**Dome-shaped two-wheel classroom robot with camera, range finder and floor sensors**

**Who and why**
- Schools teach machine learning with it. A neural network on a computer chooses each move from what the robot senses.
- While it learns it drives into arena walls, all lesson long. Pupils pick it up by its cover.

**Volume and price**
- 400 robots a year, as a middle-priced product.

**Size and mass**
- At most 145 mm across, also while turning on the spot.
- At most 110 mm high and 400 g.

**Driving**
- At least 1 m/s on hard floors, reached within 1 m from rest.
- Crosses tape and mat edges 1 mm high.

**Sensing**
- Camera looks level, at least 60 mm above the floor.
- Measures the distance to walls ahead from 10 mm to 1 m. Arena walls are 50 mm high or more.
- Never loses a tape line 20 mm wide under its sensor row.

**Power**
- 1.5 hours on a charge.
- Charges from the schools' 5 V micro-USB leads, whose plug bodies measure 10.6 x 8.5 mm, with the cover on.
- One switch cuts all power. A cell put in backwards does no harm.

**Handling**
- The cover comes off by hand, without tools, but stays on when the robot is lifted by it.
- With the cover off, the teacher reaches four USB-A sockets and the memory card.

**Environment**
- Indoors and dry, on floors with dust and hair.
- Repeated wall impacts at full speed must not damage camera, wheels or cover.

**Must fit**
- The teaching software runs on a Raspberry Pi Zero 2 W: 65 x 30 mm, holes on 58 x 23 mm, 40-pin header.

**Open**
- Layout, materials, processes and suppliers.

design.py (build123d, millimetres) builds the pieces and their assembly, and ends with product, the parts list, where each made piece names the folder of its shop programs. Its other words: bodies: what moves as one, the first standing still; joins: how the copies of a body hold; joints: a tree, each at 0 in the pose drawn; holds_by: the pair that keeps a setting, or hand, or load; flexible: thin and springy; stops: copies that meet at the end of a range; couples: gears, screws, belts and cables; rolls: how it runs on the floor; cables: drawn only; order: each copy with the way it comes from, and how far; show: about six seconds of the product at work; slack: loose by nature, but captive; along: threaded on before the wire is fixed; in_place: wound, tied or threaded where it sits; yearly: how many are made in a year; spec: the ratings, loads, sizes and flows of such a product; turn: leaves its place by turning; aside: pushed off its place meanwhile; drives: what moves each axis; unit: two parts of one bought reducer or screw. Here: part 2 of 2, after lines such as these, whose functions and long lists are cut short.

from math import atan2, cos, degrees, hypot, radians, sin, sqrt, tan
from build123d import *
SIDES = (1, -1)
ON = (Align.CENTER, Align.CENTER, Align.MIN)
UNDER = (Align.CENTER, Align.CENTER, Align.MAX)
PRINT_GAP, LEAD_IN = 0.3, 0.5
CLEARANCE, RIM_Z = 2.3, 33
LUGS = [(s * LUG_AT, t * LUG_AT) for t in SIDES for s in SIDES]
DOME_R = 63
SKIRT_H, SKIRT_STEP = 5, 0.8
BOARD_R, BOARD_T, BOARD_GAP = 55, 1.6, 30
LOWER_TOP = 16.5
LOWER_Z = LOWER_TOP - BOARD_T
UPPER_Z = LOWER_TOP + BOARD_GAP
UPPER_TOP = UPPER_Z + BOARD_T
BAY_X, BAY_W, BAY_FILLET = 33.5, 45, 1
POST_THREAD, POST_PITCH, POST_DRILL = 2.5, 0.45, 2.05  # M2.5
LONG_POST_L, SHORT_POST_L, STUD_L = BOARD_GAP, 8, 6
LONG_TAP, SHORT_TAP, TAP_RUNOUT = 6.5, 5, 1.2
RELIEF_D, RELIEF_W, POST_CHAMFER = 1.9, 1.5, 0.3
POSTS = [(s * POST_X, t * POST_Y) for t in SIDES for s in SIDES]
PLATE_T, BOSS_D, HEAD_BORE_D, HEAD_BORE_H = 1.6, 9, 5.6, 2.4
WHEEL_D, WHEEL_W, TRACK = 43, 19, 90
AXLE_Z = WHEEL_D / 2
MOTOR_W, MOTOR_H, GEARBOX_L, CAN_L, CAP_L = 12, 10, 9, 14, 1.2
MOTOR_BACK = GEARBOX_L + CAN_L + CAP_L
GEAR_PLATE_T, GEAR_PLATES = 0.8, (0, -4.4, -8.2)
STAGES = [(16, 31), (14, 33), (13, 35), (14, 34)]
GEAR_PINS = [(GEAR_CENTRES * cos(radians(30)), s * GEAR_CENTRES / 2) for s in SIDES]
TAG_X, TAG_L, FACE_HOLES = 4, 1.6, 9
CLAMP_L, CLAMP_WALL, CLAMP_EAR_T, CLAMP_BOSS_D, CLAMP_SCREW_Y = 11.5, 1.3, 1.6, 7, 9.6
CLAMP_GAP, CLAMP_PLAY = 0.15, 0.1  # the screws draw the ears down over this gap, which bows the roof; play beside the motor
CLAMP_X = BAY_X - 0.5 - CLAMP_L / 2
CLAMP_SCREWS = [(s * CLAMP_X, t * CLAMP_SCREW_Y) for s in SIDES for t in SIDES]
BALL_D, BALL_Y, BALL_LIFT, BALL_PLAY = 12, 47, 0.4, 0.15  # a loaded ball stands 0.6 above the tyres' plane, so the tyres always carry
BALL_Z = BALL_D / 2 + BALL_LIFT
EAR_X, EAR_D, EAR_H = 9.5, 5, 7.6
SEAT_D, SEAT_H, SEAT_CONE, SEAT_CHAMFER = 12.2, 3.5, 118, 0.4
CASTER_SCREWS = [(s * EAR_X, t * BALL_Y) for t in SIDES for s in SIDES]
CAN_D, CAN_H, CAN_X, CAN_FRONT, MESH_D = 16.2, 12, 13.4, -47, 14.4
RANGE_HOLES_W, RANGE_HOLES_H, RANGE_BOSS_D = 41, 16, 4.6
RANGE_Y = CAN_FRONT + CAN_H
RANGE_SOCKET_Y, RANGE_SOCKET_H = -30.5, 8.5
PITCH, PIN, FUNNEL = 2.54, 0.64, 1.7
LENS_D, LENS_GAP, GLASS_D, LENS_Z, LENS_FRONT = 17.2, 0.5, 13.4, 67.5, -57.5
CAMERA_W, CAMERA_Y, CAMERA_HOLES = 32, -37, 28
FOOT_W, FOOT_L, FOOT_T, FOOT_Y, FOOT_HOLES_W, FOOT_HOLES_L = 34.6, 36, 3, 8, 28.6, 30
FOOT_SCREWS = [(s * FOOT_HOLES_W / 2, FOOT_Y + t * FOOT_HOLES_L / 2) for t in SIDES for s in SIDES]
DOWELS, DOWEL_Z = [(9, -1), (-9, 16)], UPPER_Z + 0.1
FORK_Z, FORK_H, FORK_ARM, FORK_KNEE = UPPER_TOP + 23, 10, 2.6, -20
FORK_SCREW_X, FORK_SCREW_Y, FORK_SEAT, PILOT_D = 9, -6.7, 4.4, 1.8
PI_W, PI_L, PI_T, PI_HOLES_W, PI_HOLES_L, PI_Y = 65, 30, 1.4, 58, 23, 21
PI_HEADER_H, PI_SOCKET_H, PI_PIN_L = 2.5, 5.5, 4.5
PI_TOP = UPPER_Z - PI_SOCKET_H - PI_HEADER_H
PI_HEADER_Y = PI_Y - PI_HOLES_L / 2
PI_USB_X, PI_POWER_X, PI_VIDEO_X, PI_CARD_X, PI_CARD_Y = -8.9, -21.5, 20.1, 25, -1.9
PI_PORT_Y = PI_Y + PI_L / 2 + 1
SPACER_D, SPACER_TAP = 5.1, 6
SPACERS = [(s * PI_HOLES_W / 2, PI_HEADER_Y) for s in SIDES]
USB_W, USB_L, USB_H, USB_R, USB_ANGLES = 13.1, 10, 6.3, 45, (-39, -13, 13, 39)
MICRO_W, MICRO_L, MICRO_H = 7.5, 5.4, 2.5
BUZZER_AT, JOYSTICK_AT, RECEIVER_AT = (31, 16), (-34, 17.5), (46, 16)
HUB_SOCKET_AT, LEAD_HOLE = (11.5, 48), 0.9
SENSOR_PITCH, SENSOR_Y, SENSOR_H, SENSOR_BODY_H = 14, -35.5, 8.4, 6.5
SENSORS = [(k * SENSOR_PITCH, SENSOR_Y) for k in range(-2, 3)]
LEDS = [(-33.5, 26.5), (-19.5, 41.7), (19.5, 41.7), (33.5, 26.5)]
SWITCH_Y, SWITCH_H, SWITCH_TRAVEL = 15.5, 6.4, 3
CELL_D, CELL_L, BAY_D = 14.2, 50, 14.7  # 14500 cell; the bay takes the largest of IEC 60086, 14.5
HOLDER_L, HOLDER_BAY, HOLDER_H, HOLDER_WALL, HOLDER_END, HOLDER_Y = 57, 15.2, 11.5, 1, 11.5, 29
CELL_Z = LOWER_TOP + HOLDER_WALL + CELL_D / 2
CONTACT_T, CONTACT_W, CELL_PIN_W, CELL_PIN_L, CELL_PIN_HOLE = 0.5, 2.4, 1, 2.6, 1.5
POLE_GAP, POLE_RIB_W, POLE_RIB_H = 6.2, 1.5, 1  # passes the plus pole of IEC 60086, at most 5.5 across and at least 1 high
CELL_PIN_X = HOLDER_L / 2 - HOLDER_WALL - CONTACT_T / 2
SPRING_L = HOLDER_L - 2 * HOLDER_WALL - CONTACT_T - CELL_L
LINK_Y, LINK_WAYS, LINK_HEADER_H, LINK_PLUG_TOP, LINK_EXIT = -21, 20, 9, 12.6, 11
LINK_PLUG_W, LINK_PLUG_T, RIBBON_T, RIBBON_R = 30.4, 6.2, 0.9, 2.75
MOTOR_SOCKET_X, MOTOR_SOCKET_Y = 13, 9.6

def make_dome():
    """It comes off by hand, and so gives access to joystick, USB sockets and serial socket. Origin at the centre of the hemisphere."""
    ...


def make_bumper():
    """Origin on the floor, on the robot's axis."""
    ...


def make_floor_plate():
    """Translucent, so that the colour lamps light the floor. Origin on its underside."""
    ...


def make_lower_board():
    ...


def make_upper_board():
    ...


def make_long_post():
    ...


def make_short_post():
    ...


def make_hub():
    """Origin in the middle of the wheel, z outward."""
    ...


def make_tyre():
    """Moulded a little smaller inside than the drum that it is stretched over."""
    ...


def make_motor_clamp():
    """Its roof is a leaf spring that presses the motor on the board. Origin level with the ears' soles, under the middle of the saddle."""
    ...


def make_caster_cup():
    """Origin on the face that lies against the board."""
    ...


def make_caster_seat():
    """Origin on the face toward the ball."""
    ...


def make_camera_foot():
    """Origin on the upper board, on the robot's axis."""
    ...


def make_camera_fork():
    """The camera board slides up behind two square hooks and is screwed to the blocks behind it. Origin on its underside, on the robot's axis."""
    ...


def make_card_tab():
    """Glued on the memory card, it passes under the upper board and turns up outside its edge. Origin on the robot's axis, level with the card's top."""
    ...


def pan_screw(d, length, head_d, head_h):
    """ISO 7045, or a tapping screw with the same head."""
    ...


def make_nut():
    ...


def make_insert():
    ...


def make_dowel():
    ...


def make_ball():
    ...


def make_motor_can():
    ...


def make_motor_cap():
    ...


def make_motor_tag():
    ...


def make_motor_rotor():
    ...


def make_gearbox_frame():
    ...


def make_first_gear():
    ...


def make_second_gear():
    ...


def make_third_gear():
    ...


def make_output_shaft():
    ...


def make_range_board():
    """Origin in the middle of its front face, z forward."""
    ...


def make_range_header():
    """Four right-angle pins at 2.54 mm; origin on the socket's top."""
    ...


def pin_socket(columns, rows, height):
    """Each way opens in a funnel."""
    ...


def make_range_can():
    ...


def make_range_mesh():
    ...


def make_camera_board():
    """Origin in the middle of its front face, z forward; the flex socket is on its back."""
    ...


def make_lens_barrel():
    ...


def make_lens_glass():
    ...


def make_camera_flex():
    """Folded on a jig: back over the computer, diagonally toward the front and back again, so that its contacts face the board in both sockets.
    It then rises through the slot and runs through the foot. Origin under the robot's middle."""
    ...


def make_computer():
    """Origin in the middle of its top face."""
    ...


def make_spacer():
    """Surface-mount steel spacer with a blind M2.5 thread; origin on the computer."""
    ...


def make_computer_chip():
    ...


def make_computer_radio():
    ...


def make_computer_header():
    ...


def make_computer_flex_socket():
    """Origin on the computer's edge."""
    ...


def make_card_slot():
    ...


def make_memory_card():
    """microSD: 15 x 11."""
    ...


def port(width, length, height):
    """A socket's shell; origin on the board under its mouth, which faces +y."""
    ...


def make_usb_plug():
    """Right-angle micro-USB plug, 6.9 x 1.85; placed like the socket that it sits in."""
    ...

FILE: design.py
def make_usb_socket():
    """USB-A, mouth 12.5 x 5.1 toward +y."""
    with BuildPart() as socket:
        Box(USB_W, USB_L, USB_H, align=ON)
        fillet(socket.edges().filter_by(Axis.Y), 0.5)
        with Locations((0, 1.5, USB_H - 0.3)):
            Box(12.5, USB_L, 5.1, align=UNDER, mode=Mode.SUBTRACT)
        with Locations((0, -0.5, USB_H - 0.9)):
            Box(11.1, USB_L - 1.5, 1.8, align=UNDER)
        # The shell's two spring tongues
        with BuildSketch(Plane.XY.offset(USB_H)):
            with GridLocations(6, 0, 2, 1):
                Rectangle(2.6, 6)
                with Locations((0, -0.5)):
                    Rectangle(1.6, 6, mode=Mode.SUBTRACT)
        extrude(amount=-0.3, mode=Mode.SUBTRACT)
    return socket.part


def make_buzzer():
    with BuildPart() as buzzer:
        Cylinder(4.8, 5.5, align=ON)
        fillet(buzzer.edges().sort_by(Axis.Z)[-1], 0.5)
        with Locations((0, 0, 5.5)):
            Hole(0.9, 2)
    return buzzer.part


def make_joystick():
    with BuildPart() as joystick:
        Box(7.4, 7.4, 2, align=ON)
        chamfer(joystick.edges().filter_by(Axis.Z), 1)
        Cylinder(2.2, 2.8, align=ON)
        Box(2, 2, 6, align=ON)
    return joystick.part


def make_receiver():
    with BuildPart() as receiver:
        with Locations((0, 0, 1.5)):
            Box(5, 3, 6.8, align=ON)
            Box(2 * PITCH + 0.5, 0.5, 1, align=ON)
        with Locations((0, 1.4, 5.4)):
            Sphere(2, rotation=(90, 0, 0), arc_size2=0)
        with Locations((0, 0, 1.5)):
            with GridLocations(PITCH, 0, 3, 1):
                Box(0.5, 0.5, 4, align=UNDER)
    return receiver.part


def make_floor_sensor():
    """Emitter and phototransistor side by side; z points at the floor."""
    with BuildPart() as sensor:
        with GridLocations(3, PITCH, 2, 2):
            Box(0.5, 0.5, SENSOR_H - SENSOR_BODY_H, align=ON)
        with Locations((0, 0, SENSOR_H)):
            Box(6.4, 4.9, SENSOR_BODY_H, align=UNDER)
        with Locations(*[(s * 1.5, 0, SENSOR_H) for s in SIDES]):
            Hole(1.2, 1)
    return sensor.part


def make_colour_led():
    with BuildPart() as led:
        Box(5, 5, 1.6, align=ON)
        with Locations((0, 0, 1.6)):
            Hole(2, 0.3)
    return led.part


def make_switch_body():
    with BuildPart() as body:
        Box(13, 7, SWITCH_H, align=ON)
        with Locations((0, 0, SWITCH_H)):
            Box(4 + SWITCH_TRAVEL, 4.1, 1, align=UNDER, mode=Mode.SUBTRACT)
        with Locations((0, 0, SWITCH_H - 1)):
            Box(11.5, 5.6, 2.1, align=UNDER, mode=Mode.SUBTRACT)
    return body.part


def make_switch_knob():
    with BuildPart() as knob:
        with Locations((0, 0, SWITCH_H - 3.05)):
            Box(8, 5.5, 2, align=ON)
            Box(4, 4, 7.8, align=ON)
        chamfer(knob.edges().group_by(Axis.Z)[-1], 0.4)
    return knob.part


def make_cell_holder():
    """Two bays whose clips reach just over the cells' middle; walls and a partition stand round the contacts at both ends."""
    with BuildPart() as holder:
        Box(HOLDER_L, 2 * HOLDER_BAY + 0.6, HOLDER_H, align=ON)
        with GridLocations(0, HOLDER_BAY, 1, 2):
            with Locations((0, 0, HOLDER_WALL + BAY_D / 2)):
                Cylinder(BAY_D / 2, HOLDER_L - 2 * HOLDER_WALL, rotation=(0, 90, 0), mode=Mode.SUBTRACT)
        with Locations((0, 0, HOLDER_WALL + BAY_D / 2)):
            with GridLocations(HOLDER_L - 2 * HOLDER_WALL - HOLDER_END, HOLDER_BAY, 2, 2):
                Box(HOLDER_END, BAY_D, HOLDER_H, align=ON, mode=Mode.SUBTRACT)
        # Two ribs stand proud of each plus contact: a cell's raised pole passes between them, and the flat end of a reversed cell stops short
        with Locations(*[(s * (HOLDER_L / 2 - HOLDER_WALL - POLE_RIB_H / 2), s * HOLDER_BAY / 2) for s in SIDES]):
            with GridLocations(0, POLE_GAP + POLE_RIB_W, 1, 2):
                Box(POLE_RIB_H, POLE_RIB_W, HOLDER_H, align=ON)
        # Slots for the contacts' solder tags
        with GridLocations(2 * CELL_PIN_X, HOLDER_BAY, 2, 2):
            Box(CONTACT_T, CONTACT_W, HOLDER_H, align=ON, mode=Mode.SUBTRACT)
        # A finger notch, and slits that free the clips beside it
        with Locations((0, 0, 5)):
            Box(20, 3 * HOLDER_BAY, HOLDER_H, align=ON, mode=Mode.SUBTRACT)
            with GridLocations(HOLDER_L - 2 * HOLDER_WALL - 2 * HOLDER_END, 0, 2, 1):
                Box(1, 3 * HOLDER_BAY, HOLDER_H, align=ON, mode=Mode.SUBTRACT)
    return holder.part


def make_cell_contact():
    """A stud on a tag whose pin is soldered through the board."""
    with BuildPart() as contact:
        Cylinder(2.8, CONTACT_T, align=ON)
        Box(CELL_Z - LOWER_TOP, CONTACT_W, CONTACT_T, align=(Align.MIN, Align.CENTER, Align.MIN))
        Box(CELL_Z - LOWER_TOP + CELL_PIN_L, CELL_PIN_W, CONTACT_T, align=(Align.MIN, Align.CENTER, Align.MIN))
    return contact.part


def make_cell_spring():
    """A conical coil, 9 long when free, on the same tag."""
    tag = make_cell_contact()
    with BuildPart() as spring:
        Cone(3.3, 2.2, SPRING_L, align=ON)
        Cone(2.7, 1.6, SPRING_L, align=ON, mode=Mode.SUBTRACT)
        add(tag)
    return spring.part


def make_cell():
    with BuildPart() as cell:
        Cylinder(CELL_D / 2, CELL_L - 1, align=ON)
        fillet(cell.edges().filter_by(GeomType.CIRCLE), 0.5)
        Cylinder(2.5, CELL_L, align=ON)
    return cell.part


def make_link_header():
    """Shrouded 2 x 10 header at 2.54 mm with its lead-in and keyway."""
    with BuildPart() as header:
        Box(33.2, 8.9, LINK_HEADER_H, align=ON)
        with Locations((0, 0, 2.5)):
            Box(LINK_PLUG_W, LINK_PLUG_T, LINK_HEADER_H, align=ON, mode=Mode.SUBTRACT)
        chamfer(header.faces().sort_by(Axis.Z)[-1].inner_wires()[0].edges(), LEAD_IN)
        with Locations((0, 0, 2.5)):
            Box(4.4, 5, LINK_HEADER_H, align=(Align.CENTER, Align.MAX, Align.MIN), mode=Mode.SUBTRACT)
    return header.part


def make_link_plug():
    with BuildPart() as plug:
        with Locations((0, 0, 2.5)):
            Box(LINK_PLUG_W, LINK_PLUG_T, LINK_PLUG_TOP - 2.5, align=ON)
            Box(3.8, 4.2, LINK_HEADER_H - 2.5, align=(Align.CENTER, Align.MAX, Align.MIN))
    return plug.part


def lead_socket(width, length, height):
    """Side-entry socket with a keyway; origin on the board under its mouth, which faces -x."""
    with BuildPart() as socket:
        Box(length, width, height, align=(Align.MIN, Align.CENTER, Align.MIN))
        with Locations((0, 0, height / 2)):
            Box(2 * length - 3, width - 1, height - 1, mode=Mode.SUBTRACT)
        with Locations((0, 0, height)):
            Box(length, 1.2, 1.2, mode=Mode.SUBTRACT)
    return socket.part


def lead_plug(width, length, height):
    with BuildPart() as plug:
        with Locations((-1.5, 0, height / 2)):
            Box(length, width - 1, height - 1, align=(Align.MIN, Align.CENTER, Align.CENTER))
        with Locations((0, 0, height - 0.5)):
            Box(length / 2, 1, 0.8)
    return plug.part


JST_PH2, JST_SH4 = (5.9, 7, 4.8), (6, 4.3, 2.9)

# Places
FLIP = Rot(0, 180, 0)
ROLL = Rot(180, 0, 0)
FORWARD = Rot(90, 0, 0)
TURNS = (Rot(0, 0, 0), Rot(0, 0, 180))
MOTORS = [turn * Location(Plane(origin=(BAY_X, 0, AXLE_Z), x_dir=(0, 1, 0), z_dir=(1, 0, 0))) for turn in TURNS]
WHEELS = [motor * Pos(0, 0, TRACK / 2 - BAY_X) for motor in MOTORS]
MOTOR_SOCKETS = [Pos(s * MOTOR_SOCKET_X, MOTOR_SOCKET_Y, LOWER_TOP) * turn for s, turn in zip(SIDES, TURNS)]
HUB_SOCKET = Pos(*HUB_SOCKET_AT, UPPER_Z) * ROLL
BAYS = [Pos(0, HOLDER_Y, CELL_Z) * turn * Pos(HOLDER_WALL - HOLDER_L / 2, HOLDER_BAY / 2) * Rot(0, 90, 0) for turn in TURNS]
LINKS = [Pos(0, LINK_Y, LOWER_TOP), Pos(0, LINK_Y, UPPER_Z) * ROLL]
RANGE = Pos(0, RANGE_Y, RIM_Z) * FORWARD
CAMERA = Pos(0, CAMERA_Y, LENS_Z) * FORWARD
PI = Pos(0, PI_Y, PI_TOP)

if __name__ == "__main__":
    long_post, short_post, hub, tyre, clamp = make_long_post(), make_short_post(), make_hub(), make_tyre(), make_motor_clamp()
    cup, seat, ball, nut, insert, dowel = make_caster_cup(), make_caster_seat(), make_ball(), make_nut(), make_insert(), make_dowel()
    post_screw, fork_screw, module_screw = pan_screw(2.5, 6, 5, 2.1), pan_screw(2.2, 9.5, 4.2, 1.8), pan_screw(2, 6, 3.8, 1.6)
    clamp_screw, foot_screw, caster_screw = pan_screw(2, 6, 4, 1.6), pan_screw(2, 8, 4, 1.6), pan_screw(2, 12, 4, 1.6)
    motor_can, motor_cap, tag, rotor, frame, shaft = make_motor_can(), make_motor_cap(), make_motor_tag(), make_motor_rotor(), make_gearbox_frame(), make_output_shaft()
    first_gear, second_gear, third_gear = make_first_gear(), make_second_gear(), make_third_gear()
    can, mesh, sensor, led, usb, micro = make_range_can(), make_range_mesh(), make_floor_sensor(), make_colour_led(), make_usb_socket(), port(MICRO_W, MICRO_L, MICRO_H)
    cell, contact, spring, link_header, link_plug = make_cell(), make_cell_contact(), make_cell_spring(), make_link_header(), make_link_plug()
    motor_socket, motor_plug, spacer = lead_socket(*JST_PH2), lead_plug(*JST_PH2), make_spacer()
    assembly = Compound(children=[
        Pos(0, 0, 0) * make_bumper(),  # Bumper-1
        Pos(0, 0, RIM_Z) * make_dome(),  # Dome-1
        Pos(0, 0, CLEARANCE) * make_floor_plate(),  # Floor plate-1
        Pos(0, 0, LOWER_Z) * make_lower_board(),  # Lower board-1
        Pos(0, 0, UPPER_Z) * make_upper_board(),  # Upper board-1
        *[Pos(*at, LOWER_TOP) * long_post for at in POSTS],  # Long post
        *[Pos(*at, LOWER_Z - SHORT_POST_L) * short_post for at in POSTS],  # Short post
        *[Pos(*at, CLEARANCE + HEAD_BORE_H) * FLIP * post_screw for at in POSTS],  # Post screw
        *[Pos(*at, UPPER_TOP) * post_screw for at in POSTS],  # Post screw
        *[Pos(*at, PI_TOP - PI_T) * FLIP * post_screw for at in SPACERS],  # Post screw
        *[Pos(*at, LOWER_Z) * FLIP * post_screw for at in LUGS],  # Post screw
        *[Pos(*at, LOWER_TOP) * FLIP * insert for at in LUGS],  # Lug insert
        *[place * hub for place in WHEELS],  # Wheel hub
        *[place * tyre for place in WHEELS],  # Tyre
        *[place * motor_can for place in MOTORS],  # Motor can
        *[place * motor_cap for place in MOTORS],  # Motor cap
        *[place * Pos(s * TAG_X, 0, -MOTOR_BACK) * tag for place in MOTORS for s in SIDES],  # Motor tag
        *[place * rotor for place in MOTORS],  # Motor rotor
        *[place * frame for place in MOTORS],  # Gearbox frame
        *[place * Pos(*GEAR_PINS[0]) * first_gear for place in MOTORS],  # First gear
        *[place * Pos(*GEAR_PINS[1]) * second_gear for place in MOTORS],  # Second gear
        *[place * Pos(*GEAR_PINS[0]) * third_gear for place in MOTORS],  # Third gear
        *[place * shaft for place in MOTORS],  # Output shaft
        *[turn * Pos(CLAMP_X, 0, LOWER_TOP + CLAMP_GAP) * clamp for turn in TURNS],  # Motor clamp
        *[Pos(*at, LOWER_Z) * FLIP * clamp_screw for at in CLAMP_SCREWS],  # Clamp screw
        *[Pos(*at, LOWER_TOP + CLAMP_GAP + CLAMP_EAR_T) * nut for at in CLAMP_SCREWS],  # Nut
        *[place * motor_socket for place in MOTOR_SOCKETS],  # Motor socket
        *[place * motor_plug for place in MOTOR_SOCKETS],  # Motor plug
        *[Pos(0, s * BALL_Y, LOWER_Z) * cup for s in SIDES],  # Caster cup
        *[Pos(0, s * BALL_Y, LOWER_Z - SEAT_H) * seat for s in SIDES],  # Caster seat
        *[Pos(0, s * BALL_Y, BALL_Z) * ball for s in SIDES],  # Caster ball
        *[Pos(*at, LOWER_Z - EAR_H) * FLIP * caster_screw for at in CASTER_SCREWS],  # Caster screw
        *[Pos(*at, LOWER_TOP) * nut for at in CASTER_SCREWS],  # Nut
        *[Pos(*at, LOWER_Z) * FLIP * sensor for at in SENSORS],  # Floor sensor
        *[Pos(*at, LOWER_Z) * FLIP * led for at in LEDS],  # Colour LED
        Pos(0, SWITCH_Y, LOWER_Z) * FLIP * make_switch_body(),  # Power switch-1
        Pos(SWITCH_TRAVEL / 2, SWITCH_Y, LOWER_Z) * FLIP * make_switch_knob(),  # Switch knob-1
        Pos(0, HOLDER_Y, LOWER_TOP) * make_cell_holder(),  # Cell holder-1
        *[place * spring for place in BAYS],  # Cell spring
        *[place * Pos(0, 0, SPRING_L) * cell for place in BAYS],  # Cell
        *[place * Pos(0, 0, SPRING_L + CELL_L) * contact for place in BAYS],  # Cell contact
        Pos(0, BOARD_R + 0.5, LOWER_TOP) * micro,  # Charge socket-1
        Pos(0, RANGE_SOCKET_Y, LOWER_TOP) * pin_socket(4, 1, RANGE_SOCKET_H),  # Range socket-1
        RANGE * make_range_board(),  # Range board-1
        Pos(0, RANGE_SOCKET_Y, LOWER_TOP + RANGE_SOCKET_H) * make_range_header(),  # Range header-1
        *[RANGE * Pos(s * CAN_X, 0) * can for s in SIDES],  # Range can
        *[RANGE * Pos(s * CAN_X, 0, CAN_H - 0.6) * mesh for s in SIDES],  # Range mesh
        *[RANGE * Pos(s * RANGE_HOLES_W / 2, RANGE_HOLES_H / 2, -BOARD_T) * FLIP * module_screw for s in SIDES],  # Module screw
        *[place * link_header for place in LINKS],  # Link header
        *[place * link_plug for place in LINKS],  # Link plug
        *[Rot(0, 0, a) * Pos(0, USB_R, UPPER_TOP) * usb for a in USB_ANGLES],  # USB socket
        Pos(0, BOARD_R + 0.5, UPPER_Z) * FLIP * micro,  # Serial socket-1
        Pos(*BUZZER_AT, UPPER_TOP) * make_buzzer(),  # Buzzer-1
        Pos(*JOYSTICK_AT, UPPER_TOP) * Rot(0, 0, 45) * make_joystick(),  # Joystick-1
        Pos(*RECEIVER_AT, UPPER_TOP) * Rot(0, 0, -90) * make_receiver(),  # Remote receiver-1
        Pos(0, PI_HEADER_Y, UPPER_Z) * FLIP * pin_socket(20, 2, PI_SOCKET_H),  # Computer socket-1
        HUB_SOCKET * lead_socket(*JST_SH4),  # Hub socket-1
        HUB_SOCKET * lead_plug(*JST_SH4),  # Hub plug-1
        *[Pos(*at, PI_TOP) * spacer for at in SPACERS],  # Computer spacer
        PI * make_computer(),  # Computer-1
        PI * Pos(5, 1) * make_computer_chip(),  # Computer chip-1
        PI * Pos(-12, 1) * make_computer_radio(),  # Computer radio-1
        Pos(0, PI_HEADER_Y, PI_TOP) * make_computer_header(),  # Computer header-1
        PI * Pos(-PI_W / 2, 0) * make_computer_flex_socket(),  # Computer flex socket-1
        *[Pos(x, PI_PORT_Y, PI_TOP) * micro for x in (PI_USB_X, PI_POWER_X)],  # Computer USB port
        Pos(PI_VIDEO_X, PI_PORT_Y, PI_TOP) * port(11.2, 7.5, 3.2),  # Computer video port-1
        PI * Pos(PI_CARD_X, PI_CARD_Y) * make_card_slot(),  # Computer card slot-1
        PI * Pos(PI_CARD_X + 2.8, PI_CARD_Y, 0.3) * make_memory_card(),  # Memory card-1
        Pos(0, 0, PI_TOP + 1.1) * make_card_tab(),  # Card tab-1
        Pos(PI_USB_X, PI_PORT_Y, PI_TOP) * make_usb_plug(),  # USB plug-1
        Pos(0, 0, UPPER_TOP) * make_camera_foot(),  # Camera foot-1
        *[Pos(*at, DOWEL_Z) * dowel for at in DOWELS],  # Foot dowel
        *[Pos(*at, UPPER_TOP + FOOT_T) * foot_screw for at in FOOT_SCREWS],  # Foot screw
        *[Pos(*at, UPPER_Z) * FLIP * nut for at in FOOT_SCREWS],  # Nut
        Pos(0, 0, FORK_Z) * make_camera_fork(),  # Camera fork-1
        *[Pos(s * FORK_SCREW_X, FORK_SCREW_Y, FORK_Z + FORK_SEAT) * fork_screw for s in SIDES],  # Fork screw
        CAMERA * make_camera_board(),  # Camera board-1
        *[CAMERA * Pos(s * CAMERA_HOLES / 2, CAMERA_HOLES / 2) * module_screw for s in SIDES],  # Module screw
        CAMERA * make_lens_barrel(),  # Lens barrel-1
        Pos(0, LENS_FRONT, LENS_Z) * FORWARD * make_lens_glass(),  # Lens glass-1
        Pos(0, 0, 0) * make_camera_flex(),  # Camera flex-1
    ])


def copies(name, *numbers):
    return [f"{name}-{n}" for n in numbers]


def put(names, way, travel):
    return {"put": names, "from": way, "travel": travel}


def thread(male, z0, z1):
    return {"male": male, "d": POST_THREAD, "pitch": POST_PITCH, "from": [0, 0, z0], "to": [0, 0, z1]}


def bought(name, finish, material, grams):
    return {"bought": name, "finish": finish, "material": material, "grams": grams}


def motor_lead(side, y, socket_y, finish):
    """A lead from a motor's tag round to its plug."""
    tag_x, plug_x, plug_z = BAY_X - MOTOR_BACK - TAG_L, MOTOR_SOCKET_X - 1.5, LOWER_TOP + JST_PH2[2] / 2
    apex = tag_x - (socket_y - y) / 2
    return {"d": 0.7, "finish": finish, "through": [
        ["chassis", [side * tag_x, y, AXLE_Z], [-side, 0, 0]],
        ["chassis", [side * apex, (y + socket_y) / 2, (AXLE_Z + plug_z) / 2], [0, 1, -0.3]],
        ["chassis", [side * tag_x, socket_y, plug_z], [side, 0, 0]],
        ["chassis", [side * plug_x, socket_y, plug_z], [side, 0, 0]]]}


def ribbon_core(k):
    """One core of the 100 mm link ribbon. It folds back over the lower plug and lies in an S above the motors; drawn out, it lets the deck be laid over beside the bumper."""
    x, r = (k - (LINK_WAYS - 1) / 2) * PITCH / 2, RIBBON_R
    front, back, low, high = LINK_Y - LINK_PLUG_T / 2, LINK_Y + LINK_PLUG_T / 2, LOWER_TOP + LINK_EXIT, UPPER_Z - LINK_EXIT
    floor, roof, reach, rise, fall = LOWER_TOP + MOTOR_H + 2.5, UPPER_Z - 4, 7.5, 0, back + 2 * r
    way = [(front, low, FORE), (front - r, low + r, UP), (front, low + 2 * r, AFT), (back, low + 2 * r, AFT), (back + 4 * r, floor, AFT),
           (reach, floor, AFT), (reach + r, floor + r, UP), (reach, floor + 2 * r, FORE), (rise + r, floor + 2 * r, FORE), (rise, floor + 3 * r, UP),
           (rise, roof - r, UP), (rise - r, roof, FORE), (fall + r, roof, FORE), (fall, roof - r, DOWN), (fall, high + r, DOWN), (fall - r, high, FORE), (back, high, FORE)]
    return {"d": RIBBON_T, "finish": "grey plastic" if k else "red plastic", "through": [["chassis", [x, y, z], heading] for y, z, heading in way]}


UP, DOWN, AFT, FORE = [0, 0, 1], [0, 0, -1], [0, 1, 0], [0, -1, 0]
GEARMOTOR = "N20 gear motor 6 V 0.7 A with 30:1 spur gearbox"
RANGE_MODULE = "HC-SR04 ultrasonic range sensor module 5 V"
CAMERA_MODULE = "wide-angle camera module 5 MP 3.3 V with M12 lens"
COMPUTER = "Raspberry Pi Zero 2 W computer 5 V 1.5 W with short-pin header"
HOLDER = "polarised battery holder for two 14500 cells with spring contacts"
SWITCH = "slide switch SPDT 3 A"
WHEEL_NAMES = {1: "left", 2: "right"}
TRAIN = ["Motor rotor", "First gear", "Second gear", "Third gear", "Output shaft"]
TRAIN_JOINTS = ["rotor", "first gear", "second gear", "third gear", "wheel"]
TRAIN_PINS = [(0, 0), GEAR_PINS[0], GEAR_PINS[1], GEAR_PINS[0], (0, 0)]
TRAIN_Z = [-GEARBOX_L - CAN_L / 2, -6.7, -3.5, -2.6, -GEAR_PLATE_T]
RANGE_PARTS = ["Range board-1", "Range header-1", *copies("Range can", 1, 2), *copies("Range mesh", 1, 2)]
HOLDER_PARTS = ["Cell holder-1", *copies("Cell spring", 1, 2), *copies("Cell contact", 1, 2)]
CAMERA_PARTS = ["Camera board-1", "Lens barrel-1", "Lens glass-1"]
COMPUTER_PARTS = ["Computer-1", "Computer chip-1", "Computer radio-1", "Computer header-1", "Computer flex socket-1", *copies("Computer USB port", 1, 2),
                  "Computer video port-1", "Computer card slot-1"]
LOWER_TOP_PARTS = ["Charge socket-1", "Range socket-1", "Link header-1", *copies("Motor socket", 1, 2)]
LOWER_UNDER_PARTS = [*copies("Floor sensor", 1, 2, 3, 4, 5), *copies("Colour LED", 1, 2, 3, 4)]
UPPER_TOP_PARTS = [*copies("USB socket", 1, 2, 3, 4), "Buzzer-1", "Joystick-1", "Remote receiver-1"]
UPPER_UNDER_PARTS = ["Serial socket-1", "Computer socket-1", "Link header-2", "Hub socket-1", *copies("Computer spacer", 1, 2)]

product = {
    "name": "Learning robot",
    "yearly": 400,
    "pieces": {
        "Dome": {"folder": "dome", "material": "PETG", "finish": "#e2e1df plastic"},
        "Bumper": {"folder": "bumper", "material": "PETG", "finish": "#4a4c50 plastic"},
        "Floor plate": {"folder": "floor_plate", "material": "PETG", "finish": "smoked clear plastic"},
        "Camera foot": {"folder": "camera_foot", "material": "PETG", "finish": "black plastic"},
        "Camera fork": {"folder": "camera_fork", "material": "PETG", "finish": "black plastic"},
        "Card tab": {"folder": "card_tab", "material": "PETG", "finish": "black plastic"},
        "Lower board": {"folder": "lower_board", "material": "FR4", "finish": "#14588c plastic"},
        "Upper board": {"folder": "upper_board", "material": "FR4", "finish": "#14588c plastic"},
        "Long post": {"folder": "long_post", "material": "aluminium 6061", "finish": "aluminium", "threads": [thread(False, 0, LONG_TAP), thread(False, LONG_POST_L, LONG_POST_L - LONG_TAP)]},
        "Short post": {"folder": "short_post", "material": "aluminium 6061", "finish": "aluminium",
                       "threads": [thread(False, 0, SHORT_TAP), thread(True, SHORT_POST_L + RELIEF_W, SHORT_POST_L + STUD_L)]},
        "Wheel hub": {"folder": "wheel_hub", "material": "ABS", "finish": "white plastic"},
        "Tyre": {"folder": "tyre", "material": "rubber NR", "finish": "black rubber"},
        "Motor clamp": {"folder": "motor_clamp", "material": "PA6", "finish": "white plastic"},
        "Caster cup": {"folder": "caster_cup", "material": "acetal (POM)", "finish": "white plastic"},
        "Caster seat": {"folder": "caster_seat", "material": "acetal (POM)", "finish": "white plastic"},
        "Caster ball": {"bought": "BALL 12"},
        # Bought with a polyamide locking patch (DIN 267-28); the posts' studs take a plastics-safe thread locker and 0.1 N m
        "Post screw": {"bought": "ISO7045 M2.5x6"},
        "Clamp screw": {"bought": "ISO7045 M2x6"},
        "Foot screw": {"bought": "ISO7045 M2x8"},
        "Caster screw": {"bought": "ISO7045 M2x12"},
        "Fork screw": {"bought": "TAPPING 2.2x9.5"},
        "Module screw": {"bought": "TAPPING 2x6"},
        "Nut": {"bought": "ISO10511 M2"},
        "Lug insert": {"bought": "INSERT M2.5x4"},
        "Foot dowel": {"bought": "ISO2338 2x6"},
        "Motor can": bought(GEARMOTOR, "zinc steel", "steel", 3.8),
        "Motor cap": bought(GEARMOTOR, "black plastic", "PA6", 0.3),
        "Motor tag": {"bought": GEARMOTOR, "finish": "brass", "material": "brass"},
        "Motor rotor": bought(GEARMOTOR, "copper", "steel", 1.8),
        "Gearbox frame": bought(GEARMOTOR, "brass", "brass", 2.6),
        "First gear": bought(GEARMOTOR, "steel", "steel", 0.15),
        "Second gear": bought(GEARMOTOR, "steel", "steel", 0.2),
        "Third gear": bought(GEARMOTOR, "steel", "steel", 0.15),
        "Output shaft": bought(GEARMOTOR, "steel", "steel", 0.9),
        "Motor socket": bought("JST PH socket 2-way 2 A", "white plastic", "PA6", 0.2),
        "Motor plug": bought("JST PH plug 2-way 2 A", "white plastic", "PA6", 0.1),
        "Floor sensor": bought("ITR20001/T reflective infrared sensor", "black plastic", "PC", 0.3),

        "Colour LED": bought("WS2812B-V5 colour LED 5 V with 3.3 V data input", "white plastic", "PC", 0.1),
        "Power switch": bought(SWITCH, "steel", "steel", 1.2),
        "Switch knob": bought(SWITCH, "white plastic", "PA6", 0.2),
        "Cell holder": bought(HOLDER, "black plastic", "PP", 5),
        "Cell spring": bought(HOLDER, "nickel", "spring steel", 0.2),
        "Cell contact": bought(HOLDER, "nickel", "brass", 0.1),
        "Cell": bought("14500 lithium-ion cell 3.7 V 800 mAh, 3 A discharge, raised plus pole", "#1d4fc4 plastic", "steel", 20),
        "Charge socket": bought("micro-USB B socket 5 V 1.8 A", "steel", "steel", 0.3),
        "Serial socket": bought("micro-USB B socket", "steel", "steel", 0.3),
        "Range socket": bought("pin socket 1 x 4, 2.54 mm", "black plastic", "PBT", 0.3),
        "Range board": bought(RANGE_MODULE, "#14588c paint", "FR4", 4),
        "Range header": bought(RANGE_MODULE, "black plastic", "brass", 0.3),
        "Range can": bought(RANGE_MODULE, "aluminium", "aluminium", 2),
        "Range mesh": bought(RANGE_MODULE, "blackened steel", "steel", 0.1),
        "Link header": bought("IDC box header 2 x 10, 2.54 mm", "black plastic", "PBT", 2),
        "Link plug": bought("IDC ribbon plug 2 x 10, 1 A a way", "dark grey plastic", "PBT", 2.2),
        "USB socket": bought("USB-A socket, short", "steel", "steel", 1.3),
        "Buzzer": bought("magnetic buzzer 5 V 30 mA", "black plastic", "PBT", 0.8),
        "Joystick": bought("five-way navigation switch", "steel", "steel", 0.3),
        "Remote receiver": bought("TSOP38238 infrared receiver 3.3 V", "black plastic", "PC", 0.3),
        "Computer socket": bought("low-profile pin socket 2 x 20, 2.54 mm", "black plastic", "PBT", 2.4),
        "Computer spacer": {**bought("surface-mount spacer M2.5 x 8", "nickel", "steel", 1), "threads": [thread(False, 0, SPACER_TAP)]},
        "Hub socket": bought("JST SH socket 4-way", "white plastic", "PA6", 0.1),
        "Hub plug": bought("JST SH plug 4-way", "white plastic", "PA6", 0.05),
        "Computer": bought(COMPUTER, "#1f7a3a paint", "FR4", 6),
        "Computer chip": bought(COMPUTER, "black plastic", "epoxy", 0.6),
        "Computer radio": bought(COMPUTER, "steel", "steel", 0.5),
        "Computer header": bought(COMPUTER, "black plastic", "brass", 2.5),
        "Computer flex socket": bought(COMPUTER, "white plastic", "PA6", 0.2),
        "Computer USB port": bought(COMPUTER, "steel", "steel", 0.3),
        "Computer video port": bought(COMPUTER, "steel", "steel", 0.6),
        "Computer card slot": bought(COMPUTER, "steel", "steel", 0.3),
        "Memory card": bought("microSD card 16 GB", "black plastic", "epoxy", 0.3),
        "USB plug": bought("micro-USB B plug, right-angle", "black plastic", "PVC", 0.8),
        "Camera board": bought(CAMERA_MODULE, "#1c1c1e paint", "FR4", 4),
        "Lens barrel": bought(CAMERA_MODULE, "#1a1a1a plastic", "PC", 6),
        "Lens glass": bought(CAMERA_MODULE, "clear", "glass", 1.2),
        "Camera flex": {**bought("camera flex cable, 22 to 15 ways, 160 mm, contacts on one face", "#b8691a plastic", "polyimide", 0.8), "flexible": True},
    },
    "bodies": {
        "chassis": ["Bumper-1"],
        **{f"{side} {joint}": copies(piece, n) for n, side in WHEEL_NAMES.items() for joint, piece in zip(TRAIN_JOINTS[:-1], TRAIN)},
        **{f"{side} wheel": [f"Output shaft-{n}", f"Wheel hub-{n}", f"Tyre-{n}"] for n, side in WHEEL_NAMES.items()},
        "rear ball": ["Caster ball-1"],
        "front ball": ["Caster ball-2"],
        "switch knob": ["Switch knob-1"],
    },
    "joins": [
        ["Dome-1", "Bumper-1", "snap"],
        *[[f"Wheel hub-{n}", f"Output shaft-{n}", "press"] for n in WHEEL_NAMES],
        # The tyre is stretched over the keyed drum and its beads close behind it
        *[[f"Tyre-{n}", f"Wheel hub-{n}", "snap"] for n in WHEEL_NAMES],
        *[[part, "Lower board-1", "solder"] for part in (*LOWER_TOP_PARTS, *LOWER_UNDER_PARTS, "Power switch-1", *HOLDER_PARTS)],
        *[[part, "Upper board-1", "solder"] for part in (*UPPER_TOP_PARTS, *UPPER_UNDER_PARTS)],
        *[[part, "Computer-1", "solder"] for part in COMPUTER_PARTS[1:]],
        *[[f"Cell-{n}", "Cell holder-1", "snap"] for n in (1, 2)],
        *[[f"Lug insert-{n}", "Bumper-1", "press"] for n in (1, 2, 3, 4)],
        *[[f"Foot dowel-{n}", "Camera foot-1", "glue"] for n in (1, 2)],
        ["Card tab-1", "Memory card-1", "glue"],
        # Plugs, pins and the card hold by their sprung contacts and the flex by its latches, not by interference
        *[[f"Motor plug-{n}", f"Motor socket-{n}", "press"] for n in (1, 2)],
        *[[f"Link plug-{n}", f"Link header-{n}", "press"] for n in (1, 2)],
        ["Range header-1", "Range socket-1", "press"],
        ["Computer header-1", "Computer socket-1", "press"],
        ["Memory card-1", "Computer card slot-1", "press"],
        ["USB plug-1", "Computer USB port-1", "press"],
        ["Hub plug-1", "Hub socket-1", "press"],
        ["Camera flex-1", "Camera board-1", "press"],
        ["Camera flex-1", "Computer flex socket-1", "press"],
    ],
    "joints": [
        *[{"name": f"{side} {joint}", "type": "hinge", "on": "chassis", "moves": f"{side} {joint}", "at": list((MOTORS[n - 1] * Pos(*pin, z)).position), "axis": [1, 0, 0]}
          for n, side in WHEEL_NAMES.items() for joint, pin, z in list(zip(TRAIN_JOINTS, TRAIN_PINS, TRAIN_Z))[::-1]],
        *[{"name": name, "type": "ball", "on": "chassis", "moves": name, "at": [0, s * BALL_Y, BALL_Z], "axis": [1, 0, 0], "slack": True}
          for name, s in zip(("rear ball", "front ball"), SIDES)],
        {"name": "power", "type": "slide", "on": "chassis", "moves": "switch knob", "at": [0, SWITCH_Y, LOWER_Z - SWITCH_H], "axis": [-1, 0, 0], "range": [0, SWITCH_TRAVEL],
         "holds_by": ["Switch knob-1", "Power switch-1"]},
    ],
    "stops": [{"joint": "power", "at": at, "between": ["Switch knob-1", "Power switch-1"]} for at in (0, SWITCH_TRAVEL)],
    "couples": [{"follows": f"{side} {TRAIN_JOINTS[k]}", "drive": f"{side} {TRAIN_JOINTS[k + 1]}", "ratio": -STAGES[k][1] / STAGES[k][0],
                 "between": [f"{TRAIN[k]}-{n}", f"{TRAIN[k + 1]}-{n}"], "unit": True} for n, side in WHEEL_NAMES.items() for k in (3, 2, 1, 0)],
    # At 6 V: 730 rpm and 0.06 A free, 0.033 N m and 0.7 A stalled. Rated is a quarter of that: 0.21 A, 550 rpm, 1.2 m/s and 2.1 m/s2. Peak is at the bridge's 0.6 A limit.
    "drives": [{"joint": f"{side} wheel", "by": [f"Motor can-{n}", f"Motor rotor-{n}"], "rated": 0.008, "peak": 0.028, "speed": 3300, "brake": False}
               for n, side in WHEEL_NAMES.items()],
    "rolls": {"along": FORE, "wheels": [[f"{side} wheel", f"Tyre-{n}"] for n, side in WHEEL_NAMES.items()]},
    # Battery rail: two 14500 cells in series, 8.4 V full and 6.6 V flat, through protection switch and power switch, which stops everything.
    #   The 3 A fuse is the link between the two cells, so it also breaks a short across the holder's contacts. A reversed cell makes no contact.
    #   It gives 0.45 A in use and 2.8 A at most, for moments: motors 2 x 0.6, upper rail 1.36 from flat cells, lower rail 0.25.
    #   It feeds the DRV8848 bridge (1 A a channel), which chops each motor's current at 0.6 A in starts, reversals and stalls; pulse width keeps the motors to 6 V.
    #   Each motor hangs on a 0.25 A resettable fuse, which opens if its wheel stays blocked, a JST PH plug and two leads. No brakes or encoders.
    #   Three ribbon cores take it up to the converter, and three bring it back.
    # Upper 5 V rail: AP63205, 2 A, which holds 5 V down to 5.3 V in; flat cells give 5.5 V under the full 2.8 A. Loads of 1.5 A: computer with camera, USB hub,
    #   sockets (0.5 A) and buzzer. From it 3.3 V, AMS1117, 0.1 A: TLV1543, serial bridge, remote receiver.
    # Lower 5 V rail: LM1117, 0.25 A: range module, colour lamps, floor emitters. From it 3.3 V, AMS1117, 0.1 A: the floor sensors' pull-ups.
    # Charging: 5 V, 1 A from the rear micro-USB socket through a step-up charger with a thermistor on the board under the rear cell; 0.5 A fills the cells in under 2 h.
    # Signals: the ribbon carries four bridge inputs and its enable, five floor readings, trigger, echo, lamp data and battery level;
    #   the flex joins camera and computer, and a short USB lead the computer and the hub.
    #   The data lines of the four USB sockets and of the serial socket each pass a TVS array at the socket.
    "cables": [
        *[motor_lead(s, t * TAG_X, MOTOR_SOCKET_Y - t, finish) for s in SIDES for t, finish in zip(SIDES, ("red plastic", "black plastic"))],
        # One flat ribbon, drawn core by core
        *[ribbon_core(k) for k in range(LINK_WAYS)],
        {"d": 1.6, "finish": "black rubber", "through": [["chassis", [PI_USB_X + 5, PI_PORT_Y + 4, PI_TOP + MICRO_H / 2], [1, 0, 0]],
                                                         ["chassis", [HUB_SOCKET_AT[0] - 1.5, HUB_SOCKET_AT[1], UPPER_Z - JST_SH4[2] / 2], [1, 0, 0]]]},
    ],
    "order": [
        {"group": "chassis", "steps": [
            {"put": ["Lower board-1"]},
            put(LOWER_TOP_PARTS, UP, 15),
            put(HOLDER_PARTS, UP, 20),
            put(LOWER_UNDER_PARTS, DOWN, 15),
            put(["Power switch-1", "Switch knob-1"], DOWN, 15),
            *[step for n in (1, 2) for step in (
                {"group": f"caster {n}", "steps": [{"put": [f"Caster cup-{n}"]}, put([f"Caster ball-{n}"], UP, 20), put([f"Caster seat-{n}"], UP, 10)]},
                put([f"@caster {n}"], DOWN, 20))],
            put(copies("Caster screw", 1, 2, 3, 4), DOWN, 20),
            put(copies("Nut", 5, 6, 7, 8), UP, 15),
            *[put([f"{part}-{n}" for part in ("Motor can", "Motor cap", "Gearbox frame", *TRAIN)] + copies("Motor tag", 2 * n - 1, 2 * n), UP, 20) for n in (1, 2)],
            put(copies("Motor clamp", 1, 2), UP, 20),
            put(copies("Nut", 1, 2, 3, 4), UP, 15),
            put(copies("Clamp screw", 1, 2, 3, 4), DOWN, 15),
            *[{"put": [f"Motor plug-{n}"], "path": [[-s * 7, 0, 0], [0, 0, 20]]} for n, s in zip((1, 2), SIDES)],
            *[step for n, s in zip((1, 2), SIDES) for step in (
                {"group": f"wheel {n}", "steps": [{"put": [f"Wheel hub-{n}"]}, put([f"Tyre-{n}"], [s, 0, 0], 25)]},
                put([f"@wheel {n}"], [s, 0, 0], 25))],
            *[step for n in (1, 2, 3, 4) for step in (put([f"Short post-{n}"], DOWN, 20), put([f"Long post-{n}"], UP, 15))]]},
        {"group": "camera", "steps": [
            {"put": ["Camera fork-1"]},
            put(CAMERA_PARTS, DOWN, 20),
            put(copies("Module screw", 3, 4), FORE, 30)]},
        {"group": "foot", "steps": [{"put": ["Camera foot-1"]}, put(copies("Foot dowel", 1, 2), DOWN, 10)]},
        {"group": "deck", "steps": [
            {"put": ["Upper board-1"]},
            put(UPPER_TOP_PARTS, UP, 15),
            put(UPPER_UNDER_PARTS, DOWN, 15),
            put(["@foot"], UP, 15),
            put(copies("Foot screw", 1, 2, 3, 4), UP, 30),
            put(copies("Nut", 9, 10, 11, 12), DOWN, 15),
            # The folded flex is fed through the slot and laid in the foot; computer and camera are each latched on it in the open, before they are mounted
            {"put": ["Camera flex-1"], "in_place": "threaded"},
            {"put": COMPUTER_PARTS, "path": [[0, 0, -15]], "aside": {"Camera flex-1": [-3, 0, 0]}},
            put(copies("Post screw", 9, 10), DOWN, 15),
            put(["@camera"], UP, 25),
            put(copies("Fork screw", 1, 2), UP, 20),
            put(["USB plug-1"], AFT, 20),
            {"put": ["Hub plug-1"], "path": [[-4, 0, 0], [0, 0, -20]]}]},
        {"put": ["Bumper-1"]},
        put(copies("Lug insert", 1, 2, 3, 4), DOWN, 20),
        {"put": RANGE_PARTS, "path": [[0, 14, 0], [0, 0, 30]]},
        put(copies("Module screw", 1, 2), AFT, 20),
        # The bumper lies upside down, and the chassis is lowered into it
        put(["@chassis"], DOWN, 50),
        put(copies("Post screw", 11, 12, 13, 14), DOWN, 20),
        put(["Floor plate-1"], DOWN, 15),
        put(copies("Post screw", 1, 2, 3, 4), DOWN, 15),
        put(copies("Cell", 1, 2), UP, 30),
        # The ribbon goes into the lower board, and then into the deck, which is held over on its back beside the bumper
        put(["Link plug-1"], UP, 30),
        {"group": "linked deck", "steps": [{"put": ["@deck"]}, put(["Link plug-2"], DOWN, 15)]},
        put(["@linked deck"], UP, 30),
        put(copies("Post screw", 5, 6, 7, 8), UP, 15),
        {"group": "card", "steps": [{"put": ["Memory card-1"]}, put(["Card tab-1"], UP, 10)]},
        put(["@card"], [1, 0, 0], 35),
        {"put": ["Dome-1"], "turn": {"at": [0, -DOME_R, RIM_Z - SKIRT_H / 2], "axis": [1, 0, 0], "angle": 5}, "from": UP, "travel": 65},
    ],
    "show": [
        {"move": {"power": SWITCH_TRAVEL}, "seconds": 0.5},
        {"light": True, "seconds": 0.5},
        {"move": {"roll": 200}, "seconds": 2},
        {"move": {"roll": 100}, "seconds": 1.2},
        {"move": {"roll": 300}, "seconds": 1.8},
    ],
    "spec": {"grams": 340, "size": [130, 130, 96], "volts": 7.4, "watts": 3.3, "run_hours": 1.5},
}
